**Kick-off: six-axis heavy payload robot arm**

System integrators who equip press shops, foundries and car-body lines need a floor-mounted six-axis arm to move dies, castings and whole underbodies. They will pick it from our catalogue and build their own guarded cell and tool around it. We plan 150 a year. It is a middle-priced machine: cost matters, but a stopped line costs the customer more.

What it must do:
- Carry 500 kg, with the load's centre 250 mm in front of the tool flange, continuously and in any pose.
- Bring the wrist centre at least 2,500 mm out from the vertical axis, in every direction round the base.
- Turn each of the three main axes at 70°/s or more, and each wrist axis at 80°/s or more.
- Return to a taught point within ±0.1 mm.
- Hold the full load when power fails, and have solid end stops on the three main axes.

What it must fit:
- A floor plate 1,200 mm square, connectors included.
- Truck forks up to 125 x 50 mm. The arm may weigh 2,600 kg at most.
- Tools drilled to ISO 9409-1, 250 mm pitch circle, M12.
- Our present cabinet: 400 V three-phase, with three servo drives of 30 A (75 A for a second) and three of 12 A (30 A), and 24 V brake outputs.

Where it works: indoors at 5 to 45 °C, in dust and splashes, IP54, behind a guard to ISO 10218-2.

We are heavy machine builders. Our shop can neither grind nor lap gear teeth, and 150 a year will not pay for permanent metal dies. Please come back with a layout, the load on each axis and an honest list of weak spots.

**Design reasoning**

**What the load asks of each axis**

The axes are J1 (turn), J2 (shoulder), J3 (elbow), J4 (roll), J5 (tilt) and J6 (flange). I set 400 mm from J1 to J2, a lower arm of 1,350 and a forearm of 1,100 that lies 85 above J3. Stretched, the wrist centre is at 400 + 1,350 + 1,103 = 2,853 mm. At the required 2,500 mm and shoulder height the elbow is still bent by about 60°, well away from the straight pose in which the arm loses a direction of motion.

The wrist centre is 375 mm behind the flange face, so the load hangs 625 mm from J5.
- J2: 500 x 9.81 x 3.08 m = 15,100 N m from the load. With the arm's own weight I estimate 28,200.
- J3: 500 x 9.81 x 1.725 m = 8,500 N m, about 10,800 with the forearm.
- J4 and J5: 500 x 9.81 x 0.625 m = 3,070 N m, about 3,200 with the tilting head.

**Design decisions**

1. **Two motor sizes.** The cabinet's drives suit three 11 kW motors (70 N m, 27 A) and three of 4 kW (17 N m, 10 A). Cycloidal reducers follow, because one unit gives a high ratio with little play and includes the joint's main bearings. At 80% efficiency, capped by the reducer's rating:

| Axis | Ratio | Rated, N m | Weight asks, N m | Speed |
|---|---|---|---|---|
| J1 | 168 | 8,800 | none | 100°/s |
| J2 | 258 | 14,400 | 28,200 | 80°/s |
| J3 | 235 | 12,800 | 10,800 | 90°/s |
| J4 | 263 | 3,500 | 3,200 | 90°/s |
| J5 | 250 | 3,400 | 3,200 | 100°/s |
| J6 | 141 | 1,800 | none with a centred load | 163°/s |

J3's motor then turns at 3,520 rpm of its 3,600.

2. **A gas balancer for J2.** Unaided, J2 would need 28,200 / (258 x 0.8) = 137 N m from its motor, which means about 53 A from a 30 A drive. A counterweight 0.8 m behind the axis would need over 2 t to cancel 17,000 N m. A nitrogen cylinder of 100 bore with a 50 rod pulls on the arm 320 mm behind J2. At 90° of lean its gas is at about 100 bar: 10 MPa x 5,890 mm² x 0.306 m = 18,000 N m. J2 then carries about 11,300 N m in its worst pose. The cylinder swings between two horns on the turntable.

3. **A lower arm held on both sides.** An arm hung from J2's reducer alone is simpler. But J1's starts and stops can put up to 22,000 N m of yaw through the shoulder, and that reducer's bearings are rated for 20,000 of tilt in steady work. They would bear the peaks, but on every cycle, at a cost in life and stiffness. So the arm stands between two cheeks, with the reducer in one and a 120 mm ball bearing in the other.

4. **Wrist motors behind the elbow.** Motors at the wrist would save two of the three nested shafts, but their cables would have to cross J4, which turns ±350°. Behind the elbow the motors also counter the forearm's weight. The outer shaft drives J4. The middle one drives J5 through a module 5 bevel pair. The inner one drives J6 through two module 4 pairs and three spur gears. The controller corrects the coupling between these axes.

5. **Cables through J1.** Wound round the outside, the bundle would need room for 370° of wrap. A hollow reducer passes it through a tube of 88 mm bore instead. It is free over 1.7 m, so ±185° twists it by 110° a metre.

6. **A J1 stop that tips over.** A fixed stop has width and would block part of the circle. A 50 x 40 mm lever in the base is tipped by the turntable's dog and lands on one of two buffers at ±187°. J2 and J3 have cast stops with buffers.

7. **A base for forks and floor.** It is 970 mm square with twenty holes for M24 anchors. Two pockets, 142 x 88 mm clear, run through it.

**How each family is made at 150 a year**

- *Base, ring, turntable, arm, elbow, forearm and wrist:* ductile iron, sand cast with cores, then milled. Patterns pay at this volume and dies do not. Welding the tapered, cranked arm with its 12 mm walls would need many formed plates. Faces to be milled carry about 4 mm of stock, and the base's sides have draft.
- *Shoulder plate:* cast aluminium. *Wrist motor plate, gear case and side cover:* milled aluminium.
- *Gears:* 16MnCr5, with hobbed spur teeth and milled bevel teeth, case hardened. Spur flanks go out for grinding and bevel pairs for lapping.
- *Shafts, pins and bearing cartridges:* turned steel; the fast shafts are ground at their bearings and seals.
- *Balancer:* honed barrel, hard-chromed rod.
- *Flat steel plates, rubber sheet parts and the input cartridge's shim:* laser cut.
- *Bought:* motors with brakes and encoders, reducers, bearings, seals, connectors, gas fittings and screws.

A spigot centres each reducer. The dowel beside it stands in a radial slot, because two close fits at a fixed distance might not go together.

**Cables and supply**

Three connectors at the back of the base carry main power, wrist power and signals. A small board there feeds the encoders and keeps their turn counts from a cell. It also passes on the balancer's pressure switch, which stops the arm below 55 bar. The harness loops past J2 and J3 and ends at the wrist motors.

**Order of assembly**

1. Screw the ring to the base and J1's reducer into the turntable; lower the turntable on and screw it down from below.
2. Crane the arm between the cheeks; fit J2's reducer from one side, and the stub shaft and bearing from the other.
3. Pin in the balancer, empty, with the arm upright.
4. Fit J3's reducer in the elbow and hang both on the arm; add J4's reducer, the two outer shafts, the motor plate and the forearm.
5. Build the bevel cartridges on the bench and set them with shims; fit wrist body, tilting head and side gears.
6. Slide in the inner shaft with its motor, then the other wrist motors.
7. Pull the harness, fill the oil, charge the gas to 70 bar, zero each axis on its gauge and run under load.

For service, the gear rooms have plugs that are reached from outside. Two jacking threads in each horn pin draw it, so the balancer comes off for resealing.

**Check against the brief**

- *500 kg at 250 mm, any pose:* not shown yet, though the table and the balancer keep each axis within its rating. J5 is at 94%, and its drive must reach 3,200 / (17 x 250) = 75% efficiency, where I assumed 80%. With the gas down to the switch's 55 bar, J2 is at 98%: 28,200 - 18,000 x 55/70 = 14,100 N m. The suppliers' efficiencies and the weighed arm must confirm both. Otherwise J5 needs a higher ratio, for which its speed leaves room, and J2 a stronger balancer.
- *Reach 2,500 mm, all round:* met, 2,853 mm and 370°.
- *Speeds:* the gearing gives 80°/s at the slowest main axis and 90°/s at the slowest wrist axis, but with the full load this isn't shown. Lifting the full load at full reach and full speed takes up to 21 kW from an 11 kW motor. At the required 70°/s J2 still takes 11,300 x 1.22 / 0.8 = 17 kW, and J4 at 80°/s takes 5.6 kW from 4. The duty cycle has to be worked out from the motors' torque curves, then tested; a motor that falls short must be larger.
- *±0.1 mm:* to be tested.
- *Holding without power:* met. J2's brake holds 160 x 258 = 41,300 N m against 28,200, even without gas. J3's holds 37,600 against 10,800; J4's and J5's hold over 5,400 against 3,200.
- *End stops:* missed on J1. All three main axes have stops, and those of J2 and J3 are still to be tested in a runaway. J1's buffers take only a bump at teaching speed. In a runaway at full load, reach and speed I estimate 14.5 kJ: the lever bends, takes 8.4 of it while J1's brake takes the rest, and must be renewed. That is too little if the brake fails: the stop must absorb all 14.5 kJ alone, 1.7 times what the lever takes. Before release the lever's section and bend have to be worked out together with the strength of its pin, the post and the turntable's dog, which a stronger lever loads harder, and the stop must pass a runaway test with the brake open. The model still has the 50 x 40 mm lever, which is too weak for this. The wrist axes have only the controller's limits.
- *Floor plate:* met, 1,081 x 970 mm with connectors, which leaves 119 mm for the cabinet's plugs if the base stands at the plate's front edge.
- *Forks:* met, 142 x 88 mm clear.
- *2,600 kg:* estimated at 2,300 kg, about 1,200 of it iron castings. Castings 10% too heavy would bring it to about 2,420; to be weighed.
- *Tool flange:* met for pitch circle, thread and dowel hole. The count of 23 threads and the 125 mm centring bore are my own choice, so a tool that centres on a spigot must be checked against them.
- *Cabinet:* met for the drives, 27 A (65 A) and 10 A (25 A), and for the brakes. It must also supply 5 V for the encoders and take the balancer's switch into its stop circuit.
- *IP54, 5 to 45 °C:* to be tested. The castings' hollows stay open, with only unbroken cables and a hose in them. A fast return after a cold rest may leave 57 bar, close to the switch's 55, so a small leak could stop the line. A lower setting would overload J2, so charge and setting must be worked out again together.
- *Cost:* not costed; that needs quotes for the reducers, motors and castings. *Shop limits:* met, with tooth grinding and lapping bought in.

Other weak spots:
- The reducers' envelopes are my demands on a supplier, not catalogue sizes, and must be settled first.
- The base's ledge over a fork pocket and the elbow's rear top boss may hold small shrinkage voids; the first castings need ultrasound there.
- No cable crosses J4, so tool lines must run outside. The integrator fits them with the tool, on brackets at the M10 threads of the lower arm and the M12 threads of the elbow and forearm, and limits all six axes in the controller to what the lines' slack allows. The lines cross J1 too, so a tool that is to work all round the base needs slack there for J1's 370°.

design.py (build123d, millimetres) builds the pieces and their assembly, and ends with product, the parts list, where each made piece names the folder of its shop programs. Its other words: bodies: what moves as one, the first standing still; joins: how the copies of a body hold; joints: a tree, each at 0 in the pose drawn; stops: copies that meet at the end of a range; loops: pins that close a linkage; couples: gears, screws, belts and cables; followers: pushed along until they touch; cables: drawn only; order: each copy with the way it comes from, and how far; show: about six seconds of the product at work; stands: false if it is held, hung or bolted down; mounted: what a wall, door or bench holds; pushed: stays until it is moved on; carries: the load of its use; yearly: how many are made in a year; spec: the ratings, loads, sizes and flows of such a product; drives: what moves each axis; tools: tool points with their payload. Part 1 of 5:

FILE: design.py
"""Six-axis robot arm for 500 kg: cast links, cycloidal reducers, a gas balancer and an in-line wrist."""

import math
from functools import cache
from types import SimpleNamespace as Sizes
from typing import NamedTuple

from build123d import *


class Bolts(NamedTuple):
    """Socket screws in a pattern. Its plane is the joint face, with the heads one grip above it.
    slot: the side of that face, "over" or "under", that takes the last dowel in a radial slot; the dowel is pressed into the other side.
    coarse: its screw holes are of the coarse series."""
    spots: tuple
    d: int
    length: int
    grip: float
    dowels: tuple = ()
    slot: str = ""
    coarse: bool = False


class Steps(NamedTuple):
    """A turned piece from z = 0: (diameter, height at which it ends), outside and inside. leads: (diameter, height, length) of the edges that a seal or a shaft is led over."""
    outside: tuple
    inside: tuple = ()
    leads: tuple = ()


def polar(radius, angle):
    return radius * math.cos(math.radians(angle)), radius * math.sin(math.radians(angle))


def ring_of(pcd, count, first=0.5):
    """Even spots on a pitch circle, the first so many pitches from +x."""
    return tuple(polar(pcd / 2, 360 * (k + first) / count) for k in range(count))


def corners(x, y):
    return (x, y), (-x, y), (-x, -y), (x, -y)


def pitched(x, z, angle):
    """A spot after its link has pitched forward."""
    return polar(math.hypot(x, z), math.degrees(math.atan2(z, x)) - angle)


# ---- Axes
SHOULDER_X, SHOULDER_Z = 400, 840
ARM_LENGTH = 1350
FOREARM_RISE, FOREARM_LENGTH = 85, 1100
FLANGE_REACH = 375
LOAD_REACH = 250  # from the flange to the centre of the rated load
RANGES = {"J1": (-185, 185), "J2": (-40, 95), "J3": (-200, 72), "J4": (-350, 350), "J5": (-120, 120), "J6": (-350, 350)}
BUFFERED_AT = {"J2": (-42, 99), "J3": (-202, 74)}

# ---- Shop standards
STOCK = 4  # left on cast faces and bores
DRAFT = 1.5
DISC = 100  # the cutter that faces the back of a flange
LEAD_IN, EDGE_BREAK, LEAD_ANGLE = 1, 0.5, 20
SLIP, PUSH, PRESS, SHRINK = -0.05, -0.02, 0.012, 0.05  # on the shaft, in an H7 hole
BOND = 0.02  # play for the retaining compound at the looser ring of a bearing
DOWEL_D, DOWEL_LENGTH = 10, 20
DOWEL_SLOT = (12, DOWEL_D - SLIP)  # long, wide: the spigot or the first dowel centres, and the dowel in the slot only clocks
GAUGE_HOLE = (6, 6)  # H7, and its depth
O_RING = 3
SPRING_PIN = (3.6, 6, 32)  # ISO 8752: bore, outside, length
KEY = Sizes(w=6, h=6, length=22, in_shaft=3.5, in_hub=2.8)  # DIN 6885; also on the tubes, whose walls a larger one would cut through: under 80 MPa there at peak
MAIN_KEY = Sizes(w=10, h=8, length=50, in_shaft=5, in_hub=3.3)
SPLINE = Sizes(count=6, minor=21, major=25, w=5)  # ISO 14, centred on its minor diameter: under 50 MPa at the peak of J5
PITCH = {4: 0.7, 5: 0.8, 6: 1, 8: 1.25, 10: 1.5, 12: 1.75, 14: 2, 16: 2}
CLEARANCE = {4: 4.5, 5: 5.5, 6: 6.6, 8: 9, 10: 11, 12: 13.5, 14: 15.5, 16: 17.5}
COARSE_CLEARANCE = {8: 10}  # ISO 273 coarse: small screws in a piece that a spigot or dowels place
HEAD = {4: (7, 3), 5: (8.5, 4), 6: (10, 5), 8: (13, 6), 10: (16, 8), 12: (18, 10), 14: (21, 12), 16: (24, 14)}  # ISO 4762: head, key
PLUG = Sizes(d=16, pitch=1.5, length=12, collar=21, high=3, key=8, spot=26, stock=3, vent=(14, 8))  # DIN 908, on a spot face
BEARINGS = {"6005": (25, 47, 12), "6204": (20, 47, 14), "6805": (25, 37, 7), "6010": (50, 80, 16), "61810": (50, 65, 7), "16014": (70, 110, 13), "6024": (120, 180, 28),
            "BS2-2208": (40, 80, 28), "SL04 5008": (40, 68, 38)}
ROLLER_BEARINGS = {"BS2-2208": "sealed spherical roller bearing, 98 kN,", "SL04 5008": "sealed double-row cylindrical roller bearing, 81 kN,"}
SEALS = {"Deck seal": (100, 120, 12), "Cheek seal": (140, 180, 12), "Forearm seal": (55, 72, 8), "Tilt seal": (75, 100, 10), "Elbow seal": (45, 100, 10),
         "Roll seal": (80, 100, 10), "Tube seal": (50, 62, 7), "Input seal": (50, 72, 8), "Twist seal": (25, 35, 7)}
SLOW_SEALS = ("Deck seal", "Cheek seal", "Tilt seal")  # the others reach 6 to 9 m/s at the lip, on hardened and ground tracks
SEAL_GAP = 1  # from a bearing to the seal behind it
CUP_SEALS = {"Rod seal": (50, 60, 7), "Piston seal": (85, 100, 10)}
ROD_BUSH, ROD_WIPER, GUIDE_RING = (50, 55, 20), (50, 60, 7), (96.9, 99.9, 9.5)
# Shims are chosen from 0.3 to 0.7. J5's input mitre is set by trial under its cartridge's flange; the other mitres' shims are gauged from the mounting distances
# marked on the lapped pairs, before any bearing is pressed on. A further shim under each input shaft's circlip takes up what is left
SHIM = 0.5
SHIMS = {"Large shim": (50.1, 60, SHIM), "Small shim": (25.1, 32, SHIM)}
CIRCLIPS = {25: (23.9, 1.2, 3, 4.4), 50: (47, 2, 5.1, 6.9), 70: (67, 2.5, 6.6, 8.1)}  # DIN 471: groove, thick, wide, lug
BORE_CIRCLIP = Sizes(bore=47, groove=49.5, thick=1.75, wide=4.4, lug=6.4)  # DIN 472

# ---- Gears. They dip in oil and reach 22 m/s for moments, so after hardening the spur flanks go out to be ground to ISO 1328 grade 6,
# and the mitres to be lapped in pairs; the routes, which have no machine for either, cut the teeth to size
MODULE, BACKLASH, PRESSURE_ANGLE = 3, 0.15, 20
TEETH = Sizes(main_pinion=23, main_wheel=27, centre=92, wrist_pinion=34, wrist_wheel=62, side=26, idler=34)
TWIST_SPLINE = Sizes(module=1, teeth=18, backlash=0.04)  # involute, and packed with moly paste: 16 MPa at the peak of J6
SLEW_CENTRES = MODULE * (TEETH.main_pinion + TEETH.centre) / 2
MAIN_CENTRES = MODULE * (TEETH.main_pinion + TEETH.main_wheel) / 2
WRIST_CENTRES = MODULE * (TEETH.wrist_pinion + TEETH.wrist_wheel) / 2
SIDE_CENTRES = MODULE * (TEETH.side + TEETH.idler) / 2
LARGE_MITRE = Sizes(module=5, teeth=20, face=18, front=45, back=60, backlash=0.3)  # front and back: from the cone's apex
SMALL_MITRE = Sizes(module=4, teeth=16, face=13, front=27, back=42, backlash=0.25)

# ---- Servo motors: z = 0 is the flange face, the shaft points to -z
MAIN_MOTOR = Sizes(side=220, corner=135, flange=22, spigot=200, pilot=4, shaft=35, reach=60, tap=12, key=MAIN_KEY, rotor=110, plug=(40, 46, 50),
                   stack=((204, 118, 190), (170, 112, 312), (178, 118, 350)), bolts=Bolts(ring_of(235, 4), 12, 40, 22))
WRIST_MOTOR = Sizes(side=138, corner=90, flange=12, spigot=110, pilot=3.5, shaft=22, reach=80, tap=8, key=KEY, rotor=70, plug=(23, 28, 40),
                    stack=((134, 88, 130), (138, 90, 196), (112, 66, 222)), bolts=Bolts(ring_of(145, 4), 8, 25, 12))
ENCODER_PLUG = (17, 22, 34)  # thread, outside, length
END_SCREWS = {8: Bolts(((0, 0),), 8, 20, 3), 12: Bolts(((0, 0),), 12, 25, 4)}
END_WASHERS = {8: (9, 28, 3), 12: (14, 44, 4)}  # DIN 440
IDLER_SCREW = Bolts(((0, 0),), 8, 45, 3)

# ---- Cycloidal reducers: z = 0 is the output face, z runs into the unit. They are scaled from catalogue units to fit these housings,
# at 70 to 95 N m a kilogram for the solid ones
J1 = Sizes(carrier=400, body=470, flange=544, pilot=470, nose=12, flange_z=(135, 170), case_end=190, ring_z=179, length=193, input=170, bore=112, ratio=42, stub=((170, 216),),
           case_bolts=Bolts(ring_of(510, 24), 16, 60, 35, ((255, 0),), "under"), carrier_bolts=Bolts(ring_of(340, 18), 16, 60, 35, ((170, 0),), "over"))
J2 = Sizes(carrier=340, body=400, flange=456, pilot=400, nose=15, flange_z=(143, 183), case_end=183, ring_z=133, length=178, input=60, bore=0, ratio=220, stub=((46, 205), (35, 236.5)),
           case_bolts=Bolts(ring_of(430, 24), 12, 65, 40, ((215, 0),), "under"), carrier_bolts=Bolts(ring_of(280, 18), 16, 180, 156, ((140, 0),), "under"))
J3 = Sizes(carrier=300, body=350, flange=400, pilot=350, nose=28, flange_z=(55, 115), case_end=206, ring_z=125, length=208, input=60, bore=0, ratio=200, stub=(), socket=(35, 62, MAIN_KEY),
           case_bolts=Bolts(ring_of(376, 36), 12, 80, 60, ((188, 0),), "under"),
           carrier_bolts=Bolts(tuple(polar(r, sector + step * (k - (count - 1) / 2)) for r, count, step in ((130, 7, 14), (96, 5, 19), (62, 2, 32)) for sector in (30, 150, 270) for k in range(count)),
                               16, 70, 46, ((0, 110),), "over"))
J4 = Sizes(carrier=250, body=324, flange=370, pilot=290, nose=8, flange_z=(59, 90), case_end=120, ring_z=100, length=138, input=90, bore=58, ratio=144, stub=((90, 185),), socket=(70, 46, KEY), mouth=(76, 14),
           notch=28, case_bolts=Bolts(ring_of(348, 16, 0.25), 12, 50, 31, ((174, 0),), "under"), rim_bolts=Bolts(ring_of(348, 16, 0.75), 12, 80, 59), carrier_bolts=Bolts(ring_of(180, 12), 16, 40, 16, ((90, 0),), "over"))
J5 = Sizes(carrier=236, body=260, flange=298, pilot=250, nose=10, flange_z=(69, 94), case_end=118, ring_z=104, length=118, input=50, bore=0, ratio=138, stub=((32, -2), (SPLINE.minor, -20.5)),
           case_bolts=Bolts(ring_of(280, 20), 10, 55, 33, ((140, 0),), "under"), carrier_bolts=Bolts(tuple(polar(105, 15 * k - 112.5) for k in range(16)), 12, 40, 20, ((0, 85),), "over"))
J6 = Sizes(carrier=180, body=204, flange=242, pilot=190, nose=7, flange_z=(47, 80), case_end=92, ring_z=86, length=94, input=44, bore=0, ratio=141, stub=((32, 122), (SPLINE.minor, 142.5)),
           case_bolts=Bolts(ring_of(224, 24), 10, 45, 33, ((112, 0),), "under"), carrier_bolts=Bolts(ring_of(156, 16), 10, 30, 13, ((45, 0),), "over"))

# ---- Base and J1
BASE = Sizes(side=970, corner=75, plate=40, foot=255, relief=8, cone=(440, 383), top=205, wall=16, ledge=(340, 32), anchor=28, anchors=((435, 420), (435, 350), (435, 280), (365, 420), (365, 350)))
POCKET = Sizes(length=614, y=375, w=160, top=143, wall=9, hollow=28)
BOX = Sizes(x=-560, w=300, top=156, wall=16, window=(26, 140), earth=(-500, 105), back=-432, gasket=1.5)  # the connector box, walled off from the cone
ENTRY = Sizes(size=(148, 73, 21), cutout=(112, 46), pitch=21)  # a split cable entry frame of size 24 in that wall, with two rows of five inserts
ENTRY_BOLTS = Bolts(corners(65, 16), 5, 30, ENTRY.size[2])
POST = Sizes(x=-429, cheek=18, slot=46, wide=120, shoulder=238, top=310, crown=48, buttress=(130, 76, 228))  # the slot stays as cast, 3 clear of the lever on each side; washers, chosen from 1 to 4 thick, guide it
# The turntable's dog tips this lever over, and lays it on a buffer at 187 degrees either way. The buffer takes a bump at teaching speed, 25 J.
# In a runaway at full load, reach and speed, 14.5 kJ, the lever lands on the buttress and bends: it takes 8.4 kJ by 205 degrees, and J1's brake 7. It is then renewed
STOP_LEVER = Sizes(z=186, length=240, wide=50, thick=40, swing=38, lands=44, pin=25, pin_length=80, bore=25.2, washer=(26, 44, 2.5))
STOP_BUFFER = Sizes(size=(26, 40, 16), at=43)
DRAIN = Sizes(at=(-400, 210, 70), boss=36, length=64, hose=16, elbow=(20, 30))  # J1's oil leaves by a hose and a plug in the cone
CONNECTOR = Sizes(plate=(BOX.w, 146, 6), wide=44, high=28, insert=16)
CONNECTORS = (Sizes(at=(62, -30), long=140, cutout=(112, 35), holes=corners(65, 16), pins=(6, 2)),  # power of J1 to J3, size 24B
              Sizes(at=(-74, -30), long=114, cutout=(86, 35), holes=corners(51.5, 16), pins=(4, 3)),  # power of J4 to J6, size 16B
              Sizes(at=(-44.5, 24), long=93, cutout=(65, 35), holes=corners(41.5, 16), pins=(7, 6)))  # signals, size 10B
CONNECTOR_BOLTS = Bolts(tuple((c.at[0] + x, c.at[1] + y) for c in CONNECTORS for x, y in c.holes), 4, 10, 4)
EARTH_SCREW, LUG_THICK = Bolts((BOX.earth,), 8, 25, 0), 1
LOCK_WASHER = (8.4, 15, 0.8)  # DIN 6797 A
BOARD = Sizes(size=(190, 56, 1.6), row=24, holes=(*corners(89, 22), (0, 22), (0, -22)), hole=4.3, stand=35, stud=6)
BOARD_BOLTS = Bolts(BOARD.holes, 4, 8, BOARD.size[2])
RING = Sizes(d=760, thick=30, collar=(340, 329, 102), pilot=5, web=20, hub=220, flare=256, bore=100, drain=(0, -69))
RING_BOSS = Sizes(inner=140, high=J1.carrier_bolts.grip + RING.pilot - RING.thick)  # under the carrier's screws and edge, where the arm's tilt bends the ring most
RING_BOLTS = Bolts(ring_of(724, 32), 16, 55, RING.thick, ((362, 0),))
PANEL_BOLTS = Bolts((*corners(141, 50), (0, 64), (0, -64)), 6, 20, BOX.gasket + CONNECTOR.plate[2])
J1_FACE = BASE.top + RING.thick - RING.pilot
J1_MOTOR_ANGLE, J1_MOTOR_Z = 135, 502
CENTRE_GEAR_Z = 442
CENTRE_BOLTS = Bolts(ring_of(140, 6), 8, 35, 19, ((70, 0),), "over")

# ---- Turntable: (x, z, corner radius) outlines, and (x, y, thickness along y) lines of the cheeks' outer faces
TABLE = Sizes(bottom=312, deck=(479, 495), near=-345, far=310, wall=20, crease=(487, 360, -318), boss=(284, -360, -304), housing=(504, 135, 280), tub=464, filler=(-150, -130))
DRUM = ((0, 495), (386, 495, 8), (386, 474, 10), (330, 385, 40), (322, 348, 14), (336, 334, 5), (336, 312), (0, 312))
DRUM_ROOM = ((0, 479), (254, 479, 8), (254, 462, 20), (231, 436), (231, 396), (284, 396), (284, 479, 8), (362, 479, 5), (316, 392, 40), (307, 342, 20), (322, 324, 6), (322, 300), (0, 300))
NEAR_CHEEK = ((-700, 800), (-690, 745), (-480, 540, 600), (-170, 352), (80, 352), (335, 503, 300), (520, 785), (400, 900), (280, 925), (110, 826, 400), (-170, 772, 700), (-375, 800, 250), (-500, 858, 200), (-660, 858))
NEAR_LINES = ((340, ((-720, -225, 38), (-480, -262, 28), (-300, -322, 28), (-130, -345, 26))), (660, ((-720, -232, 38), (-480, -278, 26), (-300, -326, 18), (-130, -345, 16))),
              (760, ((-720, -234, 38), (-480, -288, 26), (-300, -330, 18), (-130, -345, 16))), (940, ((-720, -236, 38), (-480, -300, 26), (-300, -334, 20), (-130, -345, 18))))
NEAR_RIM = ((-650, 787), (-565, 787, 100), (-440, 712, 300), (-10, 688), (-10, 770), (-170, 779, 500), (-340, 812, 250), (-475, 868, 150), (-650, 864))  # stiffens the cheek's top, and fades into its face
NEAR_RIM_LINE = ((-720, -242, 30), (-480, -312, 36), (-300, -344, 24), (-170, -350, 17), (10, -343, 17))
FAR_CHEEK = ((-700, 800), (-690, 745), (-480, 540, 600), (-170, 362), (215, 362, 30), (560, 650), (560, 900), (400, 1074), (-250, 1040, 700), (-690, 850))
FAR_BOX = ((130, 440), (130, 1052), (400, 1064), (582, 666), (314, 440))  # the hollow strut under the J2 housing
HAUNCH = ((240, -70), (256, -70), (292, -6), (292, 18), (240, 18))  # (radius, y) from the J2 housing's face: it flares the housing into the far cheek
HAUNCH_LIMITS = ((90, 1046), (400, 1062), (552, 900), (552, 660), (400, 533), (90, 533))
NEAR_WEB = ((530, 790), (338, 500), (200, 420), (190, 438), (322, 514), (512, 802))
REAR_WALL = ((-296, 432, 18, -312, 278), (-400, 500, 18, -288, 236), (-520, 596, 24, -252, 128), (-568, 632, 30, -244, 100))  # ties the horns together: x, z, thick, from y, to y
FAR_LINE = ((-720, 48, -42), (-560, 120, -46), (-400, 250, -27), (-170, TABLE.far, -TABLE.wall))
FAR_WINDOW = ((-400, 905, 50), (-400, 720, 60), (-200, 570, 60), (100, 570, 80), (100, 905, 70))
HORN = Sizes(x=-665, z=787, y=-100, gap=100, length=78, d=166, bore=60, cap=150, cap_thick=12)
CHEEK_HOLE = (-250, 531, 112)
CHEEK_PADS = ((-134, 360, 617), (100, 366, 520))  # x, from z, to z
PAD_THREADS = {16: (442,), 12: (397, 487), 6: (508, 548, 588)}  # their heights
PAD_WIDTH = 60
HORN_FLANGE = Sizes(rows=((-650, 40, 70, 838), (-560, 56, 140, 872), (-400, 140, 295, 942), (-260, 256, 376, 996), (-150, 296, 396, 1012), (136, 298, 330, 1030)),
                    thick=20)  # x, from y, to y, z: braces the far horn, and keeps clear of the J1 motor
PEDESTAL = Sizes(x=(335, 465), y=(-205, -142, 85, 130), top=524, dog=(32, 320, 315, 7))  # the dog: tip width, bottom, root, and the flare that meets the stop lever squarely
BUFFER = Sizes(x=422, y=-30, plate=(100, 240, 12), pad=(100, 170, 20), layers=2, stop=(50, 120, 52))  # the pads lie round a cast stop, which J2's lugs meet squarely
SLOPE_BUFFER = Sizes(x=385, size=(90, 56, 10))  # on the near slope of the pedestal
BUFFER_BOLTS = Bolts(((0, 98), (0, -98)), 10, 30, BUFFER.plate[2])
COVER_BOLTS = Bolts(ring_of(246, 16), 8, 20, 5, coarse=True)
HORN_BOLTS = Bolts(ring_of(132, 16, 0), 6, 20, 6)
HORN_JACKS = ring_of(84, 2, 0)  # two long screws, turned in here, draw the pin
SHOULDER_PLATE = Sizes(d=504, rim=14, pad=22, pilot=6, pinion_hole=90, plugs=(polar(180, 60), polar(210, 235)))
PLATE_BOLTS = Bolts(ring_of(484, 12), 10, 30, SHOULDER_PLATE.rim, ((242, 0),), "over")
STUB_BOLTS = Bolts(ring_of(70, 6), 12, 90, 70)
RETAINER_D, RETAINER_BOLTS = 134, Bolts(ring_of(100, 3, 0), 8, 16, 4)

# ---- Lower arm, from J2: (y, z) lines of its near and far faces
ARM = Sizes(foot=246, head=196, wall=12, edge=38, hub_face=37, stub_face=-262, elbow_face=-250, spigot=8, elbow_spigot=22, recess=336, floor=-303, rib=20, rib_hub=58)
ARM_NEAR = ((-240, 90), (-260, 205), (-308, 325), (-354, 490), (-386, 790), (-400, 1130))
ARM_FAR = ((30, 110), (-30, 262), (-101, 392), (-176, 589), (-214, 856), (-232, 1130))
ARM_HOLES = ((323, 112, 130), (1058, 114, 142))  # z, wide, high
ARM_CABLE_HOLES, CABLE_RIM = ((400, -99, 26), (940, -217, 5)), (116, 15)  # z, y and slope on the far face
ARM_PADS = ((485, -372, 222, 54, (-85, -28, 28, 85)), (935, -408, 222, 54, (-85, -28, 28, 85)), (1158, -408, 144, 36, (-52, 52)))  # z, y, long, wide, holes
ARM_LUGS = ((-60, 15, ((-258, -112), (-214, -96))), (-150, 20, ((268, 202), (220, 202))))  # from y, to y, and the corners behind the striking face
LUG_FACE = (222, 290)  # from and to, under J2 as it meets the buffer
ARM_GAUGE_PADS = ((250, -125, 20, 70, 22), (203, -315, ARM_LENGTH, 74, 96))  # x, y, z, high, wide
CLEVIS = Sizes(radius=320, eye=104, gap=54, cheek=28, pin=40, end_play=0.2)  # the pin stands proud of the ears, so its end screw can't draw them together
CLEVIS_HALF = CLEVIS.gap / 2 + CLEVIS.cheek
CLEVIS_EAR = ((84, 170), (77, 98, 50), (-CLEVIS.eye / 2, 36, 50), (-CLEVIS.eye / 2, -36, 50), (134, -140), (84, -40))  # from the pin: both toes run out along the arm's wall
ELBOW_STOP = Sizes(top=-191, high=48, middle=(-102, 216, 296), buffer=(56, 36, 30), lip=8, block=-222, backing=-252)  # a solid lug, with a buffer in a pocket at each end

# ---- Balancer, from the horn pivot: 7.3 litres of nitrogen round the rod, and 0.2 of oil for the piston. Charged to 70 bar upright at 20 C, it gives J2 12.7 kN m at 45 degrees and 18.1 at 95.
# A fast full lean makes 120 bar, and a fast run onto the stop at 45 C 135. A fast return after a rest at full lean at 5 C leaves 57
# The honed bore keeps the piston's seal until J2 lies on its cast stop
BALANCER = Sizes(d=190, bore=100, chamber=160, honed=505, tail=190, slim=(130, 130), nose=610, flat=88, rod=50, thread=30, pitch=2, piston_at=-186, eye=(100, 50, 60), low=55, burst=160)
GAS_PORT = Sizes(d=12, pitch=1.5, length=12, hexagon=17, collar=9)
GAS_FITTINGS = {"Gas valve": (polar(60, 105), 12, 24), "Gas gauge": (polar(60, 52), 40, 32), "Gas switch": (polar(60, 0), 22, 44), "Burst disc": (polar(60, -90), 14, 14)}  # spot, across, high
BREATHER = (30, 22)
BARREL_BOLTS = Bolts(ring_of(175, 24), 8, 40, 20)
TAIL_BOLTS = Bolts(ring_of(115, 4), 6, 16, 6)

# ---- Elbow housing, from J3: rows are (x, half width, bottom, top, fullness)
ELBOW = Sizes(rear=-285, front=351, ring=372, boss=412, face=-135, motor_y=165, motor_angle=204, wall=13, bulkhead=(-205, -193), plate=(236, 450, 20, 40), rim=18,
              gear_room=(66, 82, 124), ports=(138, 150, 34), plugs=((160, 84), (-160, 84)))  # gear room: its floor from y, to y, and its width; its ports: y, reach and boss
ELBOW_ROWS = ((-272, 113, -135, 305, 5), (-150, 119, -192, 320, 4), (-30, 124, -226, 332, 3.6), (90, 127, -214, 329, 3.4), (210, 146, -168, 304, 2.7), (335, 181, -98, 267, 2))
ELBOW_BOSSES = Sizes(x=(-225, -65, 80), y=40, d=50, top=354, pad=(296, 76, 84, 300))
ELBOW_BLOCK = ((215, -2), (296, -12, 4), (304, 10, 6), (268, 150, 8), (226, 146, 6), (188, 116))
ELBOW_STRIKER = Sizes(side=((222, -13), (286, -21), (288, -5), (224, 3)), wide=56)  # the pad under the block
MOTOR_PLATE_BOLTS = Bolts((*corners(205, 98), *corners(125, 109), *corners(42, 109)), 8, 35, ELBOW.plate[2], ((170, 107), (-170, -107)), "over", coarse=True)

# ---- Forearm
J4_FACE = ELBOW.front + J4.flange_z[1]
ROOT = Sizes(x=435, d=320, thick=40, pilot=6, recess=240, bore=62)
TUBE = Sizes(length=338, flange=(318, 33), wall=10, bosses=((130, 40, 76), (279, 36, 42)), boss_top=131)  # bosses: z, long, wide; low enough for a driver to pass over them
TUBE_LINE = ((120, 33), (120, 90, 150), (98, 205, 120), (98, 250, 60), (121, 298, 40), (121, 338))
ROOT_BOLTS = Bolts(ring_of(284, 28), 12, 55, TUBE.flange[1], ((142, 0),), "over")

# ---- Wrist, from its centre
WRIST = Sizes(rear=-287, flange=(242, 31), neck=172, pilot=6, bore=120, room=116, near=-80, far=66, plate=(256, 20), flat=116, boss=(-165, 40, 120), boss_foot=(45, 97))
NECK_GAPS = (0, 10, 12, 18)  # no screws behind the two bosses and the J5 plate, which would bar the driver
NECK_BOLTS = Bolts(tuple(spot for k, spot in enumerate(ring_of(212, 20, 0)) if k not in NECK_GAPS), 12, 50, WRIST.flange[1], ((106, 0),))
INPUT_BOLTS = Bolts(ring_of(144, 6), 8, 25, 10, coarse=True)
CROSS_BOLTS = Bolts(ring_of(96, 6), 8, 25, 10)
CASE_BOLTS = Bolts(CROSS_BOLTS.spots, 8, 50, 37)
TILT = Sizes(ring=(330, 90, 135), box=124, room=80, barrel=(242, 246, 270), throat=96, plug=(197, 113), pad=(258, -128, 20, 52), low_pad=(-112, 126, 64))  # low pad: angle, reach, width
TILT_BRIDGE = ((105, 92, 132, 124), (150, 84, 130, 118), (200, 62, 118, 100), (255, 40, 96, 76))  # x, from y, to y, half height
CASE = Sizes(r=90, end=244, half=68, corner=14, inner_corner=12, wall=14, back=98.5, floor=126, top=160, rim=5, panel=11, bevel=4, plugs=(203, 143))
SIDE_BOLTS = Bolts((*(polar(83, angle) for angle in range(90, 271, 45)), (92, 75), (92, -75), (184, 66), (184, -66), (234, 59), (234, -59), (237, 0)), 6, 16, CASE.rim)
FLANGE = Sizes(d=280, thick=40, skirt=10, pilot=15, groove=(138, 174, 12), centring=(125, 8), pcd=250, holes=24, tap=12)

# ---- Harness
CLAMP = Sizes(bore=50, d=60, wide=22, high=50, stud=10, length=12, pad=36)
CLAMP_SPOTS = Sizes(ring=(-140, -176, -RING_BOSS.high), table=(72, 145, 760), arm=((-130, -126, 480), (-105, -208, 880)), elbow=(-215, -50, -172), deck=(58, 112, 555))
GROMMET = Sizes(bore=80, rim=100, thick=4, deep=12)
POWER_D, ENCODER_D = {"J1": 16, "J2": 16, "J3": 16, "J4": 12, "J5": 12, "J6": 12}, 7
SWITCH_D = 4.5
ENTRY_SPOTS = Sizes(power=((0, -0.5), (1, -0.5), (2, -0.5), (-2, 0.5), (-2, -0.5), (-1, -0.5)), switch=(2, 0.5),
                    encoders=tuple((column + side, 0.5 + side) for column in (-1, 0, 1) for side in (-0.2, 0.2)))  # in pitches of the entry frame
BOARD_PLUGS = Sizes(encoders=tuple((21 * k - 66, -10) for k in range(6)), switch=(66, -10), signals=(-56, 10))

# ---- Turned pieces
CABLE_TUBE = Steps(((100 + 8 * PRESS, 25), (106, 268), (100, 302)), ((88, 302),))
CENTRE_GEAR = Steps(((282, 32),), ((J1.input, 4), (J1.bore, 32)))
MAIN_PINION = Steps(((56, 22.5), (75, 56.5)), ((MAIN_MOTOR.shaft, 56.5),))
MAIN_WHEEL = Steps(((87, 32),), ((35, 32),))
ELBOW_SHAFT = Steps(((35 + SLIP, 60), (45, 207), (87, 239), (31, 244), (25 + PRESS, 256)), leads=((35, 0, 3), (45, 60, 5)))
STUB_SHAFT = Steps(((100 + SLIP, 6), (140, 64), (120 + PRESS, 91.8)), ((30, 91.8),))
CHEEK_COVER = Steps(((180 + 3 * SLIP, 6), (268, 20)), ((164, 9),))
HORN_PIN = Steps(((40 + PUSH, 27), (48, 29), (HORN.bore + SLIP, 116.9), (HORN.cap, 116.9 + HORN.cap_thick)))
BARREL_LENGTH = BALANCER.tail + BALANCER.nose
BARREL = Steps((BALANCER.slim, (BALANCER.d, BARREL_LENGTH)), ((BALANCER.bore, BALANCER.honed), (BALANCER.chamber, BARREL_LENGTH)), ((BALANCER.bore, BALANCER.honed, 7), (BALANCER.chamber, BARREL_LENGTH, 3)))
BARREL_HEAD = Steps(((BALANCER.chamber + 2 * SLIP, 8), (BALANCER.chamber - 5, 12), (BALANCER.chamber + 2 * SLIP, 24), (BALANCER.d, 44), (76, 69)),
                    ((50.4, 5), (60, 13), (50.4, 17), (64, 27), (50.4, 30), (60, 38), (50.4, 42), (55, 62), (60, 69)))  # the chamber between the two cups is filled with seal grease, which wets both at any slope
PISTON_LAND = BALANCER.bore - 0.5
PISTON = Steps(((PISTON_LAND, 5), (GUIDE_RING[0], 14.7), (PISTON_LAND, 20), (GUIDE_RING[0], 29.7), (PISTON_LAND, 38), (85, 49), (PISTON_LAND, 56)),
               ((BALANCER.thread, 36), (BALANCER.rod, 56)), ((BALANCER.rod, 56, 3),))
PISTON_ROD = Steps(((BALANCER.thread, 31), (26.5, 36), (BALANCER.rod + SLIP, 41), (BALANCER.rod - 5, 45), (BALANCER.rod + SLIP, 850), (26.5, 855), (BALANCER.thread, 886)), leads=((BALANCER.rod, 850, 6),))
CLEVIS_SHANK = 2 * CLEVIS_HALF + CLEVIS.end_play
CLEVIS_PIN = Steps(((CLEVIS.pin + PUSH, CLEVIS_SHANK), (54, CLEVIS_SHANK + 8)))
WRIST_PINION = Steps(((108, 36), (44, 77)), ((WRIST_MOTOR.shaft, 77),))
ROLL_WHEEL = Steps(((192, 20), (82, 30)), ((70, 30),))
TILT_WHEEL = Steps(((55, 2), (192, 20), (68, 30)), ((50, 30),))
ROLL_TUBE = Steps(((70 + SLIP, 4), (67, 6.65), (70 + SLIP, 36.65), (70 + PRESS, 49.65), (80 + SLIP, 70), (76 + 2 * SLIP, 512), (71, 516), (76 + 2 * SLIP, 521.65), (70 + SLIP, 551.65)),
                  ((58, 551.65),), ((80, 70, 3),))
TILT_TUBE = Steps(((50 + SLIP, 8), (50 + PRESS, 15), (50 + SHRINK, 45), (55, 968), (50 + PUSH, 1003)), ((37, 1003),), ((50, 0, 2), (55, 968, 3)))
# The twist shaft is fast on its motor, and runs in two bearings in the tilt tube. It reaches 3,830 rpm; shaft and tube together whirl at 5,800 or more
TWIST_SHAFT = Steps(((22 + PRESS, 31), (25 + 2 * SLIP, 193), (25 + PRESS, 200), (27.5, 736), (25 + PRESS, 743), (25 + 2 * SLIP, 905), (22 + PRESS, 936)))
TWIST_PIN_AT = 16  # from each shoulder
TILT_COUPLING = Steps(((66, 123),), ((50, 123),), ((50, 123, 4),))  # keyed on the tube, against its shoulder; the wrist's shaft slides into it
COUPLING_SCREWS = Sizes(d=8, length=8, z=17, angles=(120, 240))
TWIST_COUPLING = Steps(((34, 64),), ((22 - 2 * PRESS, 64),))
SPLINE_COUPLING = Steps(TWIST_COUPLING.outside, ((17, 32), *TWIST_COUPLING.inside))
INPUT_CARTRIDGE = Steps(((92, 169), (WRIST.bore + SLIP, 229 + SHIM), (162, 239)), ((80 + BOND, 16), (72, 25), (68, 221), (73, 223), (80 + BOND, 239)))
CROSS_CARTRIDGE = Steps(((60, 15), (74 + SLIP, 35), (116, 45), (75 + SLIP, 65), (70 + PRESS, 78)), ((47 + BOND, 12), (42, 66), (47 + BOND, 78)))
SPACER = Steps(((31, 54),), ((25.5, 54),))
SIDE_GEAR = Steps(((31, 5), (84, 25)), ((22, 25),))
IDLER_SEAT = BORE_CIRCLIP.bore - 1.5 * PRESS  # grips the outer ring, and leaves the bearing some of its C3 play
IDLER = Steps(((108, 20), (60, 23)), ((42, 3), (IDLER_SEAT, 16.9), (BORE_CIRCLIP.groove, 18.75), (IDLER_SEAT, 23)))
IDLER_PIN = Steps(((20 + SLIP, 8), (27, 13), (20 - BOND, 26.5)), ((9, 26.5),))
REDUCER_COVER = Steps(((J5.flange, 8), (261, 32), (236, 38)), ((J5.pilot, 26), (226, 31)))
TOOL_FLANGE = Steps(((FLANGE.d, FLANGE.thick),), ((J6.body + 4, FLANGE.skirt), (J6.carrier, FLANGE.pilot)))
# Bevel gears: the steps behind the head, from the cone's apex
LARGE_MOUNT, SMALL_MOUNT = 64, 45  # to the first bearing
TILT_BEVEL_SHAFT = Steps(((57, LARGE_MOUNT), (50 + PRESS, 80), (50 + 2 * SLIP, 287), (50 + PRESS, 303.35), (47, 305.5), (50 + SLIP, 341)), ((37 + BOND, 52), (35, 60), (33, 334), (37 + BOND, 341)), ((35, 52, 1),))
TILT_BEVEL = Steps(((44, LARGE_MOUNT - SHIM),), ((SPLINE.minor, LARGE_MOUNT - SHIM),))
TWIST_BEVEL_SHAFT = Steps(((28.5, SMALL_MOUNT - SHIM), (25 + PRESS, 52), (25 + 2 * SLIP, 334), (25 + PRESS, 341.4), (23.9, 342.7), (25 + SLIP, 345), (19.8, 349), (15, 360), (19.8, 384)))
CROSS_SHAFT = Steps(((31, SMALL_MOUNT - SHIM), (25 + PRESS, 122.5), (22 + SLIP, 147.5)))
TWIST_BEVEL = Steps(((38, 48 - SHIM),), ((SPLINE.minor, 48 - SHIM),))
KEYSEATS = {"Roll tube": (70, (22, 537)), "Tilt tube": (50, (30, TILT_TUBE.outside[-2][1] + 15)), "Tilt bevel shaft": (50, (323,)), "Cross shaft": (22, (135,))}  # shaft, middles
ELBOW_KEYSEAT = (35, (31,), MAIN_KEY)


# ======== Planes and features
WAYS = {"+X": (1, 0, 0), "-X": (-1, 0, 0), "+Y": (0, 1, 0), "-Y": (0, -1, 0), "+Z": (0, 0, 1), "-Z": (0, 0, -1)}
ON_FLOOR = (Align.CENTER, Align.CENTER, Align.MIN)


def facing(way, x=0, y=0, z=0):
    """The plane through a point that looks that way."""
    return Plane((x, y, z), (0, 0, 1) if "X" in way else (1, 0, 0), WAYS[way])


def flipped(plane):
    return Plane(plane.origin, plane.x_dir, -plane.z_dir)


def outline(points, plane=Plane.XY):
    """A face inside corners (x, y) or (x, y, radius)."""
    flat, path = [Vector(p[0], p[1]) for p in points], []
    for k, point in enumerate(points):
        back, on = ((flat[j % len(flat)] - flat[k]).normalized() for j in (k - 1, k + 1))
        half = math.radians(back.get_angle(on)) / 2
        if len(point) > 2:
            run, rise = point[2] / math.tan(half), point[2] / math.sin(half) - point[2]
            path.append((flat[k] + back * run, flat[k] + (back + on).normalized() * rise, flat[k] + on * run))
        else:
            path.append((flat[k],))
    edges = []
    for here, following in zip(path, path[1:] + path[:1]):
        edges += [Edge.make_three_point_arc(*here)] if len(here) > 1 else []
        edges.append(Edge.make_line(here[-1], following[0]))
    return plane * Face(Wire(edges))


def spun(plane, points, mode=Mode.ADD):
    """Revolves (radius, height) corners about the plane's normal."""
    revolve(outline(points, Plane(plane.origin, plane.x_dir, -plane.y_dir)), Axis(plane.origin, plane.z_dir), mode=mode)


def boss(plane, d, depth, edge=0, mode=Mode.ADD):
    """A round boss whose top lies in the plane."""
    spun(plane, ((0, 0), (d / 2, 0, edge) if edge else (d / 2, 0), (d / 2, -depth), (0, -depth)), mode)


def slab(plane, points, depth, mode=Mode.ADD):
    """An outline that reaches from the plane down by depth."""
    extrude(outline(points, plane), depth, dir=-plane.z_dir, mode=mode)


def oblong(w, h, r, x=0, y=0):
    return tuple((x + u, y + v, r) if r else (x + u, y + v) for u, v in corners(w / 2, h / 2))


def shifted(spots, x, y):
    return tuple((u + x, v + y) for u, v in spots)


class Cut(NamedTuple):
    """A machined feature; the plane's normal points at the tool.
    face: all above the plane, depth high; pad: the same over a rectangle, d by inner; back: all under it; seat: a bore with a lead-in; groove: a ring pocket;
    drill: through; sink: a counterbore; spot: a spot face; tap, ream: blind, or through; gauge: reamed down to the drill's point; slot: blind, d by inner, pointing at the plane's origin."""
    kind: str
    plane: Plane
    d: float
    depth: float = STOCK + 1
    spots: tuple = ((0, 0),)
    inner: float = 0
    through: bool = False
    pitch: float = 0
    arc: float = 360


def pilot_hole(cut):
    """Diameter and full depth of the drill that goes before a tap or a reamer."""
    pitch = cut.pitch or PITCH.get(cut.d)
    return (round(cut.d - pitch, 2), cut.depth + 2 * pitch) if cut.kind == "tap" else (cut.d - 0.2, cut.depth + 1)


def cut_profile(cut):
    r, h, inner = cut.d / 2, cut.depth, cut.inner / 2
    if cut.kind == "face":
        return (inner, 0), (r, 0), (r, h), (inner, h)
    if cut.kind == "seat":
        return (0, 0), (r + LEAD_IN, 0), (r, -LEAD_IN), (r, -h), (0, -h)
    if cut.kind == "gauge":
        return (0, 0), (r, 0), (r, -h), (0, -h - r / math.tan(math.radians(59)))
    if cut.kind in ("tap", "ream") and not cut.through:
        core, deep = pilot_hole(cut)
        return (0, 0), (r, 0), (r, -h), (core / 2, -h), (core / 2, -deep), (0, -deep - core / 2 / math.tan(math.radians(70)) * (core < 25))
    return (inner, 0), (r, 0), (r, -h), (inner, -h)


def machine(cuts):
    """Takes the machined features out of the part that is being built."""
    tools = []
    for cut in cuts:
        if cut.kind == "slot":
            with BuildSketch(cut.plane, mode=Mode.PRIVATE) as slots:
                for x, y in cut.spots:
                    with Locations((x, y)):
                        SlotOverall(cut.d, cut.inner, rotation=math.degrees(math.atan2(y, x)))
            tools += [Solid.extrude(face, -cut.plane.z_dir * cut.depth) for face in slots.sketch.faces()]
            continue
        if cut.kind == "pad":
            tool = Solid.extrude(outline(corners(cut.d / 2, cut.inner / 2)), (0, 0, cut.depth))
        else:
            tool = Rot(0, 0, -(cut.arc % 360) / 2) * Solid.revolve(outline(cut_profile(cut), Plane.XZ), cut.arc, Axis.Z)
        tools += [cut.plane.location * Pos(*spot) * tool for spot in cut.spots]
        if cut.arc < 360:  # the cutter runs out at both ends
            tools += [cut.plane.location * Pos(*polar((cut.inner + DISC) / 2 + 0.01, end * cut.arc / 2), -cut.depth) * Solid.make_cylinder(DISC / 2, cut.depth) for end in (1, -1)]
    if tools:
        add(tools, mode=Mode.SUBTRACT)


def dowel_holes(bolts, plane, side):
    depth, reamed = DOWEL_LENGTH / 2 + 1, len(bolts.dowels) - (bolts.slot == side)
    cuts = Cut("ream", plane, DOWEL_D, depth, bolts.dowels[:reamed]), Cut("slot", plane, DOWEL_SLOT[0], depth, bolts.dowels[reamed:], DOWEL_SLOT[1])
    return [cut for cut in cuts if cut.spots]


def turned_over(bolts):
    """The same pattern, as it lies on the flipped plane."""
    return bolts._replace(spots=tuple((x, -y) for x, y in bolts.spots), dowels=tuple((x, -y) for x, y in bolts.dowels))


def tapped(bolts, plane, through=0):
    """The threads and dowel holes under a joint face."""
    depth = through or math.ceil(bolts.length - bolts.grip + 1.5 * PITCH[bolts.d])
    return [Cut("tap", plane, bolts.d, depth, bolts.spots, through=bool(through)), *dowel_holes(bolts, plane, "under")]


def cleared(bolts, plane, thick=0, from_joint=False):
    """The screw holes, counterbores and dowel holes over a joint face."""
    thick, under, d = thick or bolts.grip, turned_over(bolts), (COARSE_CLEARANCE if bolts.coarse else CLEARANCE)[bolts.d]
    holes = Cut("drill", flipped(plane), d, thick, under.spots) if from_joint else Cut("drill", plane.offset(thick), d, thick, bolts.spots)
    sinks = [Cut("sink", plane.offset(thick), math.ceil(HEAD[bolts.d][0] + 1.5), thick - bolts.grip, bolts.spots)] if thick > bolts.grip else []
    return [holes, *sinks, *dowel_holes(under, flipped(plane), "over")]


def plug_ports(plane, depth, spots=((0, 0),)):
    return Cut("tap", plane, PLUG.d, depth, spots, through=True, pitch=PLUG.pitch)


def spot_face(plane):
    """The seat of a plug's collar, in the stock on a cast boss."""
    return Cut("spot", plane.offset(PLUG.stock), PLUG.spot, PLUG.stock)


def clamp_thread(plane, spots=((0, 0),)):
    return Cut("tap", plane, CLAMP.stud, CLAMP.length + 3, spots)


def housing_of(bearing):
    return BEARINGS[bearing][1] + (-3 * PRESS if bearing in ROLLER_BEARINGS else BOND)  # a roller bearing's seat is about N7, tight over its whole tolerance


def motor_seat(motor, plane, wall, pinion_hole, blind=()):
    """Spigot seat, pinion hole and threads for a servo motor on a cast wall."""
    over_rib, over_room = (motor.bolts._replace(spots=tuple(spot for k, spot in enumerate(motor.bolts.spots) if (k in blind) == closed)) for closed in (True, False))
    return [Cut("face", plane, 2 * motor.corner + 8), Cut("seat", plane, motor.spigot, motor.pilot + 1),
            Cut("seat", plane.offset(-motor.pilot - 1), pinion_hole, wall - motor.pilot), *tapped(over_room, plane, wall + 0.5), *(tapped(over_rib, plane) if blind else ())]


def step_line(steps, outward, start=0, leads=()):
    """(radius, z) corners along turned steps, with the edges broken; grooves keep theirs sharp."""
    ends = [start, *(z for _, z in steps)]
    radii = [d / 2 for d, _ in steps]
    grooves = [k for k in range(1, len(steps) - 1) if ends[k + 1] - ends[k] < 12 and all((radii[j] - radii[k]) * outward > 0.3 for j in (k - 1, k + 1))]
    line = []
    for k, r in enumerate(radii):
        broken = [j not in grooves and (j in (-1, len(radii)) or (r - radii[j]) * outward > 2 * EDGE_BREAK) for j in (k - 1, k + 1)]
        for z, way, cut in zip(ends[k:k + 2], (1, -1), broken):
            lead = next((long for d, height, long in leads if height == z and abs(d - 2 * r) < 1), 0)
            across = lead * math.tan(math.radians(LEAD_ANGLE)) or EDGE_BREAK
            line += [(r - outward * across, z), (r, z + way * (lead or EDGE_BREAK))][::way] if cut else [(r, z)]
    return line


def lathe_lines(steps):
    """The outer and the inner line of a turned piece, both with z rising."""
    outer, inner, length = step_line(steps.outside, 1, leads=steps.leads), step_line(steps.inside, -1, leads=steps.leads), steps.outside[-1][1]
    if not inner:
        return outer, [(0, 0), (0, length)]
    d, floor = steps.inside[-1]
    return outer, inner if floor == length else [*inner[:-2], (d / 2, floor), (0, floor), (0, length)]


def turned(steps):
    outer, inner = lathe_lines(steps)
    spun(Plane.XY, outer + inner[::-1])


def keyway(bore, z0, z1, key=KEY):
    """A broached keyway on the +x side of a bore."""
    slab(Plane.XY.offset(z1), oblong(bore / 2 + key.in_hub, key.w, 0, x=(bore / 2 + key.in_hub) / 2), z1 - z0, Mode.SUBTRACT)


def key_plane(d, z, key=KEY):
    """The floor of a keyseat on the +x side of a shaft."""
    return facing("+X", x=d / 2 - key.in_shaft, z=z)


def keyseats(d, heights, key=KEY):
    for z in heights:
        with BuildSketch(key_plane(d, z, key)) as seat:
            SlotOverall(key.length, key.w)
        extrude(seat.sketch, key.h, mode=Mode.SUBTRACT)


def spline_star(hub):
    """The corners round the splines of a hub or of a shaft, the first on +x."""
    tip, half = (SPLINE.major / 2, SPLINE.w / 2) if hub else (math.sqrt(SPLINE.major**2 - SPLINE.w**2) / 2, (SPLINE.w + SLIP) / 2)
    spline = Vector(tip, -half), Vector(tip, half), Vector(half / math.tan(math.pi / SPLINE.count), half)
    return tuple(tuple(corner.rotate(Axis.Z, 360 * k / SPLINE.count))[:2] for k in range(SPLINE.count) for corner in spline)


def gap_angle(radius, module, teeth, backlash):
    """Half the gap between two involute teeth at a radius, in degrees."""
    pressure, pitch = math.radians(PRESSURE_ANGLE), module * teeth / 2
    here = math.acos(min(1, pitch * math.cos(pressure) / radius))
    return math.degrees(math.pi / 2 / teeth + backlash / 2 / pitch + math.tan(here) - here - math.tan(pressure) + pressure)


def involute_star(spline):
    """The corners round the bore of a hub for an involute spline, one of the hub's teeth on +x."""
    radii = [spline.module * (spline.teeth / 2 + height) for height in (-0.53, 0, 0.6, 1.2)]
    flank = [(r, gap_angle(r, spline.module, spline.teeth, 0)) for r in radii]
    tooth = [*((r, -angle) for r, angle in flank[::-1]), *flank]
    return tuple(polar(r, angle + 360 * k / spline.teeth) for k in range(spline.teeth) for r, angle in tooth)


def spur_teeth(teeth, z0, z1, module=MODULE, backlash=BACKLASH):
    """Cuts involute gaps, the first on +x."""
    pitch = module * teeth / 2
    root, form, past = pitch - 1.25 * module, max(pitch * math.cos(math.radians(PRESSURE_ANGLE)), pitch - 0.9 * module), pitch + 1.1 * module
    flank = [Vector(polar(r, gap_angle(r, module, teeth, backlash))) for r in (form + (past - form) * k / 5 for k in range(6))]
    toe = Vector(polar(root, 19 / teeth))
    side = [Edge.make_tangent_arc(toe, (0, 1, 0), flank[0]), Edge.make_spline(flank)]
    ends = [Edge.make_line(p, (p.X, -p.Y)) for p in (toe, flank[-1])]
    gap = Solid.extrude(Pos(0, 0, z0) * Face(Wire([*side, *(e.mirror(Plane.XZ) for e in side), *ends])), (0, 0, z1 - z0))
    with PolarLocations(0, teeth):
        add(gap, mode=Mode.SUBTRACT)


def mitre_gap(mitre):
    """Half a gap on the back cone, as (across, height over the pitch line): the flank from its round root upward."""
    teeth = mitre.teeth * math.sqrt(2)
    pitch = mitre.module * teeth / 2
    form, past = pitch - 0.55 * mitre.module, pitch + 1.2 * mitre.module
    flank = [polar(r, gap_angle(r, mitre.module, teeth, mitre.backlash)) for r in (form + (past - form) * k / 6 for k in range(7))]
    return [(flank[0][1] - 0.03 * mitre.module, -0.85 * mitre.module), *((y, x - pitch) for x, y in flank)]


def back_cone(mitre):
    """The plane that touches the back cone in the middle of the first gap."""
    r = mitre.module * mitre.teeth / 2
    return Plane((r, 0, r), (0, 1, 0), (-1, 0, -1))

def mitre_lines(mitre, steps):
    """The outer and the inner line of a mitre gear's blank; the cone's apex is the origin."""
    r = mitre.module * mitre.teeth / 2
    tip, toe = mitre.module / math.sqrt(2), 1 - mitre.face / (r * math.sqrt(2))
    head = [((r + tip) * toe, (r - tip) * toe), (r + tip, r - tip), (2 * r - mitre.back, mitre.back), (steps.outside[0][0] / 2, mitre.back)]
    bore = step_line(steps.inside, -1, mitre.front, steps.leads) or [(0, mitre.front), (0, steps.outside[-1][1])]
    land = [(head[0][0] + way * 0.5, head[0][1] + 0.5) for way in ((r + tip) / (r - tip), -1)]
    return [land[0], *head[1:], *step_line(steps.outside, 1, mitre.back)[2:]], [land[1], (2 * r * toe - mitre.front, mitre.front), *bore]


def mitre_gear(mitre, steps):
    outer, inner = mitre_lines(mitre, steps)
    spun(Plane.XY, outer + inner[::-1])
    (w, low), *flank = mitre_gap(mitre)
    side = [Edge.make_line((w, low), flank[0]), Edge.make_spline([Vector(p) for p in flank])]
    ends = [Edge.make_three_point_arc((w, low), (0, low - w), (-w, low)), Edge.make_line(flank[-1], (-flank[-1][0], flank[-1][1]))]
    heel = back_cone(mitre) * Wire([*side, *(e.mirror(Plane.YZ) for e in side), *ends])
    gap = Solid.make_loft([heel.scale(share, about=(0, 0, 0)) for share in (0.6, 1.05)], ruled=True)
    with PolarLocations(0, mitre.teeth):
        add(gap, mode=Mode.SUBTRACT)


def oval(x, half, z0, z1, fullness):
    """A section across x between an ellipse (fullness 2) and a rectangle."""
    points = []
    for k in range(32):
        c, s = polar(1, 360 * k / 32 - 90)
        reach = (abs(c) ** fullness + abs(s) ** fullness) ** (-1 / fullness)
        points.append(Vector(x, half * c * reach, (z0 + z1) / 2 + (z1 - z0) / 2 * s * reach))
    return Face(Wire([Edge.make_spline(points, periodic=True, parameters=list(range(33)))]))


def finished(skin, room, cuts):
    """A casting: its outer body, less the cored room, then machined."""
    with BuildPart() as casting:
        add(skin)
        add(room, mode=Mode.SUBTRACT)
        machine(cuts)
    return casting.part


# Mastering
SLEW_MARK = -35
GAUGE_FACES = {
    "Slew ring": [Plane((*polar(RING.collar[0], SLEW_MARK), 64), z_dir=polar(1, SLEW_MARK))],
    "Turntable": [Plane((*polar(DRUM[-2][0], SLEW_MARK), TABLE.bottom + 10), z_dir=polar(1, SLEW_MARK)), facing("+X", SHOULDER_X + TABLE.boss[0] / 2, TABLE.boss[2] - 10, SHOULDER_Z)],
    "Lower arm": [facing("+X", *ARM_GAUGE_PADS[0][:2]), facing("+X", *ARM_GAUGE_PADS[1][:3])],
    "Elbow housing": [facing("+X", 301.5, -195), facing("-Z", ELBOW.front - 12, 0, FOREARM_RISE - ELBOW.ring / 2)],
    "Root ring": [facing("-X", -ROOT.d / 2, 0, ROOT.thick / 2).offset(0.5)],
    "Wrist body": [facing("+Z", 0, WRIST.far - 10, WRIST.plate[0] / 2)],
    "Tilt housing": [facing("+Z", 0, TILT.ring[1] + 22, TILT.ring[0] / 2), facing("-Y", *TILT.pad[:2])],
    "Tool flange": [facing("+Y", 0, FLANGE.d / 2, FLANGE.thick / 2)],
}


def gauge_holes(piece):
    return [Cut("gauge", face, *GAUGE_HOLE) for face in GAUGE_FACES[piece]]


# ======== Castings: each has a skin and a cored room, both with their machining stock, and a list of cuts
PANEL_FACE = Plane((BOX.x, 0, sum(BOX.window) / 2), (0, -1, 0), WAYS["-X"])
EARTH_FACE = facing("+Z", z=BOX.top - 1)
POST_LENGTH = POST.slot + 2 * POST.cheek
STOP_PIVOT = facing("-X", POST.x, 0, STOP_LEVER.z)
DRAIN_FACE = facing("-X", *DRAIN.at)
ENTRY_FACE = PANEL_FACE.offset(BOX.x - BOX.back)
BOX_WINDOW = (BOX.w - 2 * BOX.wall, BOX.window[1] - BOX.window[0], 12)


def stop_buffer_face(side):
    """Where the lever's flank lies when it is tipped to that side."""
    rise, lean = polar(1, STOP_LEVER.swing)
    along, off = Vector(0, side * lean, rise), Vector(0, -side * rise, lean)
    return Plane(STOP_PIVOT.origin + along * STOP_BUFFER.at - off * (STOP_LEVER.wide / 2), along, off)


STOP_BUFFER_FACES = [stop_buffer_face(side) for side in (1, -1)]


@cache
def base_skin():
    with BuildPart() as skin:
        with BuildSketch(Plane.XY.offset(BASE.relief)):
            RectangleRounded(BASE.side, BASE.side, BASE.corner)
        extrude(amount=BASE.plate - BASE.relief, taper=DRAFT)
        fillet(skin.edges().group_by(Axis.Z)[-1], 4)
        for quarter in range(4):
            edge, inner = BASE.side / 2, BASE.side / 2 - BASE.foot
            foot = outline(((edge, edge, BASE.corner), (inner, edge), (inner, edge - 110), (edge - 110, inner), (edge, inner)), Plane.XY.offset(BASE.relief))
            extrude(Rot(0, 0, 90 * quarter) * -foot, BASE.relief + STOCK, taper=2 * DRAFT)
        spun(Plane.XY, ((0, BASE.plate - 1), (BASE.cone[0] + 14, BASE.plate - 1), (BASE.cone[0], BASE.plate + 1, 12), (BASE.cone[1], BASE.top + STOCK), (0, BASE.top + STOCK)))
        with BuildPart() as blocks:
            with BuildSketch(Plane.XY.offset(BASE.plate - 2)):
                with Locations((0, POCKET.y), (0, -POCKET.y)):
                    Rectangle(POCKET.length + 3, POCKET.w + 3)
            extrude(amount=POCKET.top - BASE.plate + 2, taper=1)
            fillet(blocks.edges().filter_by(Axis.X).group_by(Axis.Z)[-1], 8)
        with BuildPart() as box:
            extrude(outline(oblong(220, BOX.w + 3, 0, BOX.x - STOCK - 2 + 110), Plane.XY.offset(BASE.relief)), BOX.top - BASE.relief, taper=1)
            fillet(box.edges().filter_by(Axis.X).group_by(Axis.Z)[-1], 5)
        side = ((POST.wide / 2, BOX.top - 4), (POST.wide / 2, POST.shoulder, 10), (POST.crown / 2, POST.top, 10))
        slab(Plane.YZ.offset(POST.x + POST_LENGTH / 2), (*side, *((-y, *rest) for y, *rest in side[::-1])), POST_LENGTH)
        foot, head, top = POST.buttress
        slab(Plane.YZ.offset(POST.x + POST_LENGTH / 2), ((foot, BOX.top - 4), (head, top, 4), (-head, top, 4), (-foot, BOX.top - 4)), POST.cheek + POST.slot)
        boss(DRAIN_FACE.offset(PLUG.stock), DRAIN.boss, DRAIN.length + PLUG.stock, 3)
    return skin.part


@cache
def base_room():
    with BuildPart() as room:
        low, high, under = BASE.cone[0] - BASE.wall, BASE.cone[1] - 6, BASE.top - BASE.ledge[1]
        spun(Plane.XY, ((0, -STOCK), (low, -STOCK), (low, BASE.plate), (high, under, 8), (BASE.ledge[0] - STOCK, under), (BASE.ledge[0] - STOCK, BASE.top + STOCK), (0, BASE.top + STOCK)))
        for side in (1, -1):
            height = POCKET.top - POCKET.wall - BASE.plate - 6
            slab(facing("+X", POCKET.length / 2 + 3, side * POCKET.y, BASE.plate + 6 + height / 2), oblong(height, POCKET.w - 2 * POCKET.wall, 5), POCKET.length + 6)
        with BuildPart(mode=Mode.SUBTRACT):  # the pockets' walls run on through the cone
            for side in (1, -1):
                slab(facing("+X", POCKET.length / 2, side * POCKET.y, (POCKET.top + BASE.plate - 6) / 2), oblong(POCKET.top - BASE.plate + 6, POCKET.w, 8), POCKET.length)
                slab(facing("+X", POCKET.length / 2, side * POCKET.y, BASE.plate + 6 + height / 2), oblong(height, POCKET.w - 2 * POCKET.wall, 5), POCKET.length, Mode.SUBTRACT)
        slab(facing("+Z", z=POCKET.hollow), oblong(BASE.side - 2 * BASE.foot - 12, 2 * POCKET.y + POCKET.w, 12), POCKET.hollow + STOCK)  # thins the pockets' floors from below
        slab(PANEL_FACE.offset(STOCK + 3), oblong(*BOX_WINDOW), 250)
        slab(ENTRY_FACE.offset(-1), oblong(BOX.w, 2 * (ENTRY_FACE.origin.Z - BASE.relief), 0), BOX.wall + 4, Mode.SUBTRACT)  # shuts the box, and props the stop's post
        slab(ENTRY_FACE.offset(STOCK), oblong(*ENTRY.size[:2], 6), STOCK + 2, Mode.SUBTRACT)
        slab(ENTRY_FACE.offset(STOCK), oblong(*ENTRY.cutout, 5), 2 * BOX.wall)
        boss(DRAIN_FACE, DRAIN.boss, DRAIN.length, mode=Mode.SUBTRACT)
        apex, (rise, spread) = -STOP_LEVER.wide / 2 / math.sin(math.radians(STOP_LEVER.lands)), polar(2 * POST.wide, STOP_LEVER.lands)
        slab(STOP_PIVOT.offset(POST.slot / 2), ((apex, 0, 10), (apex + rise, -spread), (apex + rise, spread)), POST.slot)
        boss(STOP_PIVOT.offset(POST.slot / 2), STOP_LEVER.wide + 14, POST.slot)
        for face in STOP_BUFFER_FACES:
            slab(face, oblong(STOP_BUFFER.size[0] + 4, POST.slot, 0), STOP_BUFFER.size[2])
    return room.part


def base_cuts():
    top, anchors = facing("+Z", z=BASE.top), tuple(spot for x, y in BASE.anchors for spot in corners(x, y))
    middle = (BASE.side - BASE.foot) / 2
    return [Cut("pad", facing("-Z"), BASE.foot + 4, STOCK + 3, spots=corners(middle, middle), inner=BASE.foot + 4), Cut("drill", facing("-Z"), BASE.anchor, BASE.plate, anchors),
            Cut("face", top, 2 * BASE.cone[1] + 6, inner=2 * BASE.ledge[0] - 12), Cut("seat", top, 2 * BASE.ledge[0], BASE.ledge[1] + 1),
            *tapped(RING_BOLTS, top, BASE.ledge[1] + 6),
            Cut("pad", PANEL_FACE, BOX.w + 8, STOCK + 3, inner=BOX.top), *tapped(PANEL_BOLTS, PANEL_FACE),
            Cut("pad", ENTRY_FACE, ENTRY.size[0] + 2, inner=ENTRY.size[1] + 2), spot_face(DRAIN_FACE),
            Cut("sink", facing("+Z", z=BOX.top), 20, 1, EARTH_SCREW.spots), *tapped(EARTH_SCREW, EARTH_FACE, BOX.wall - 1)]
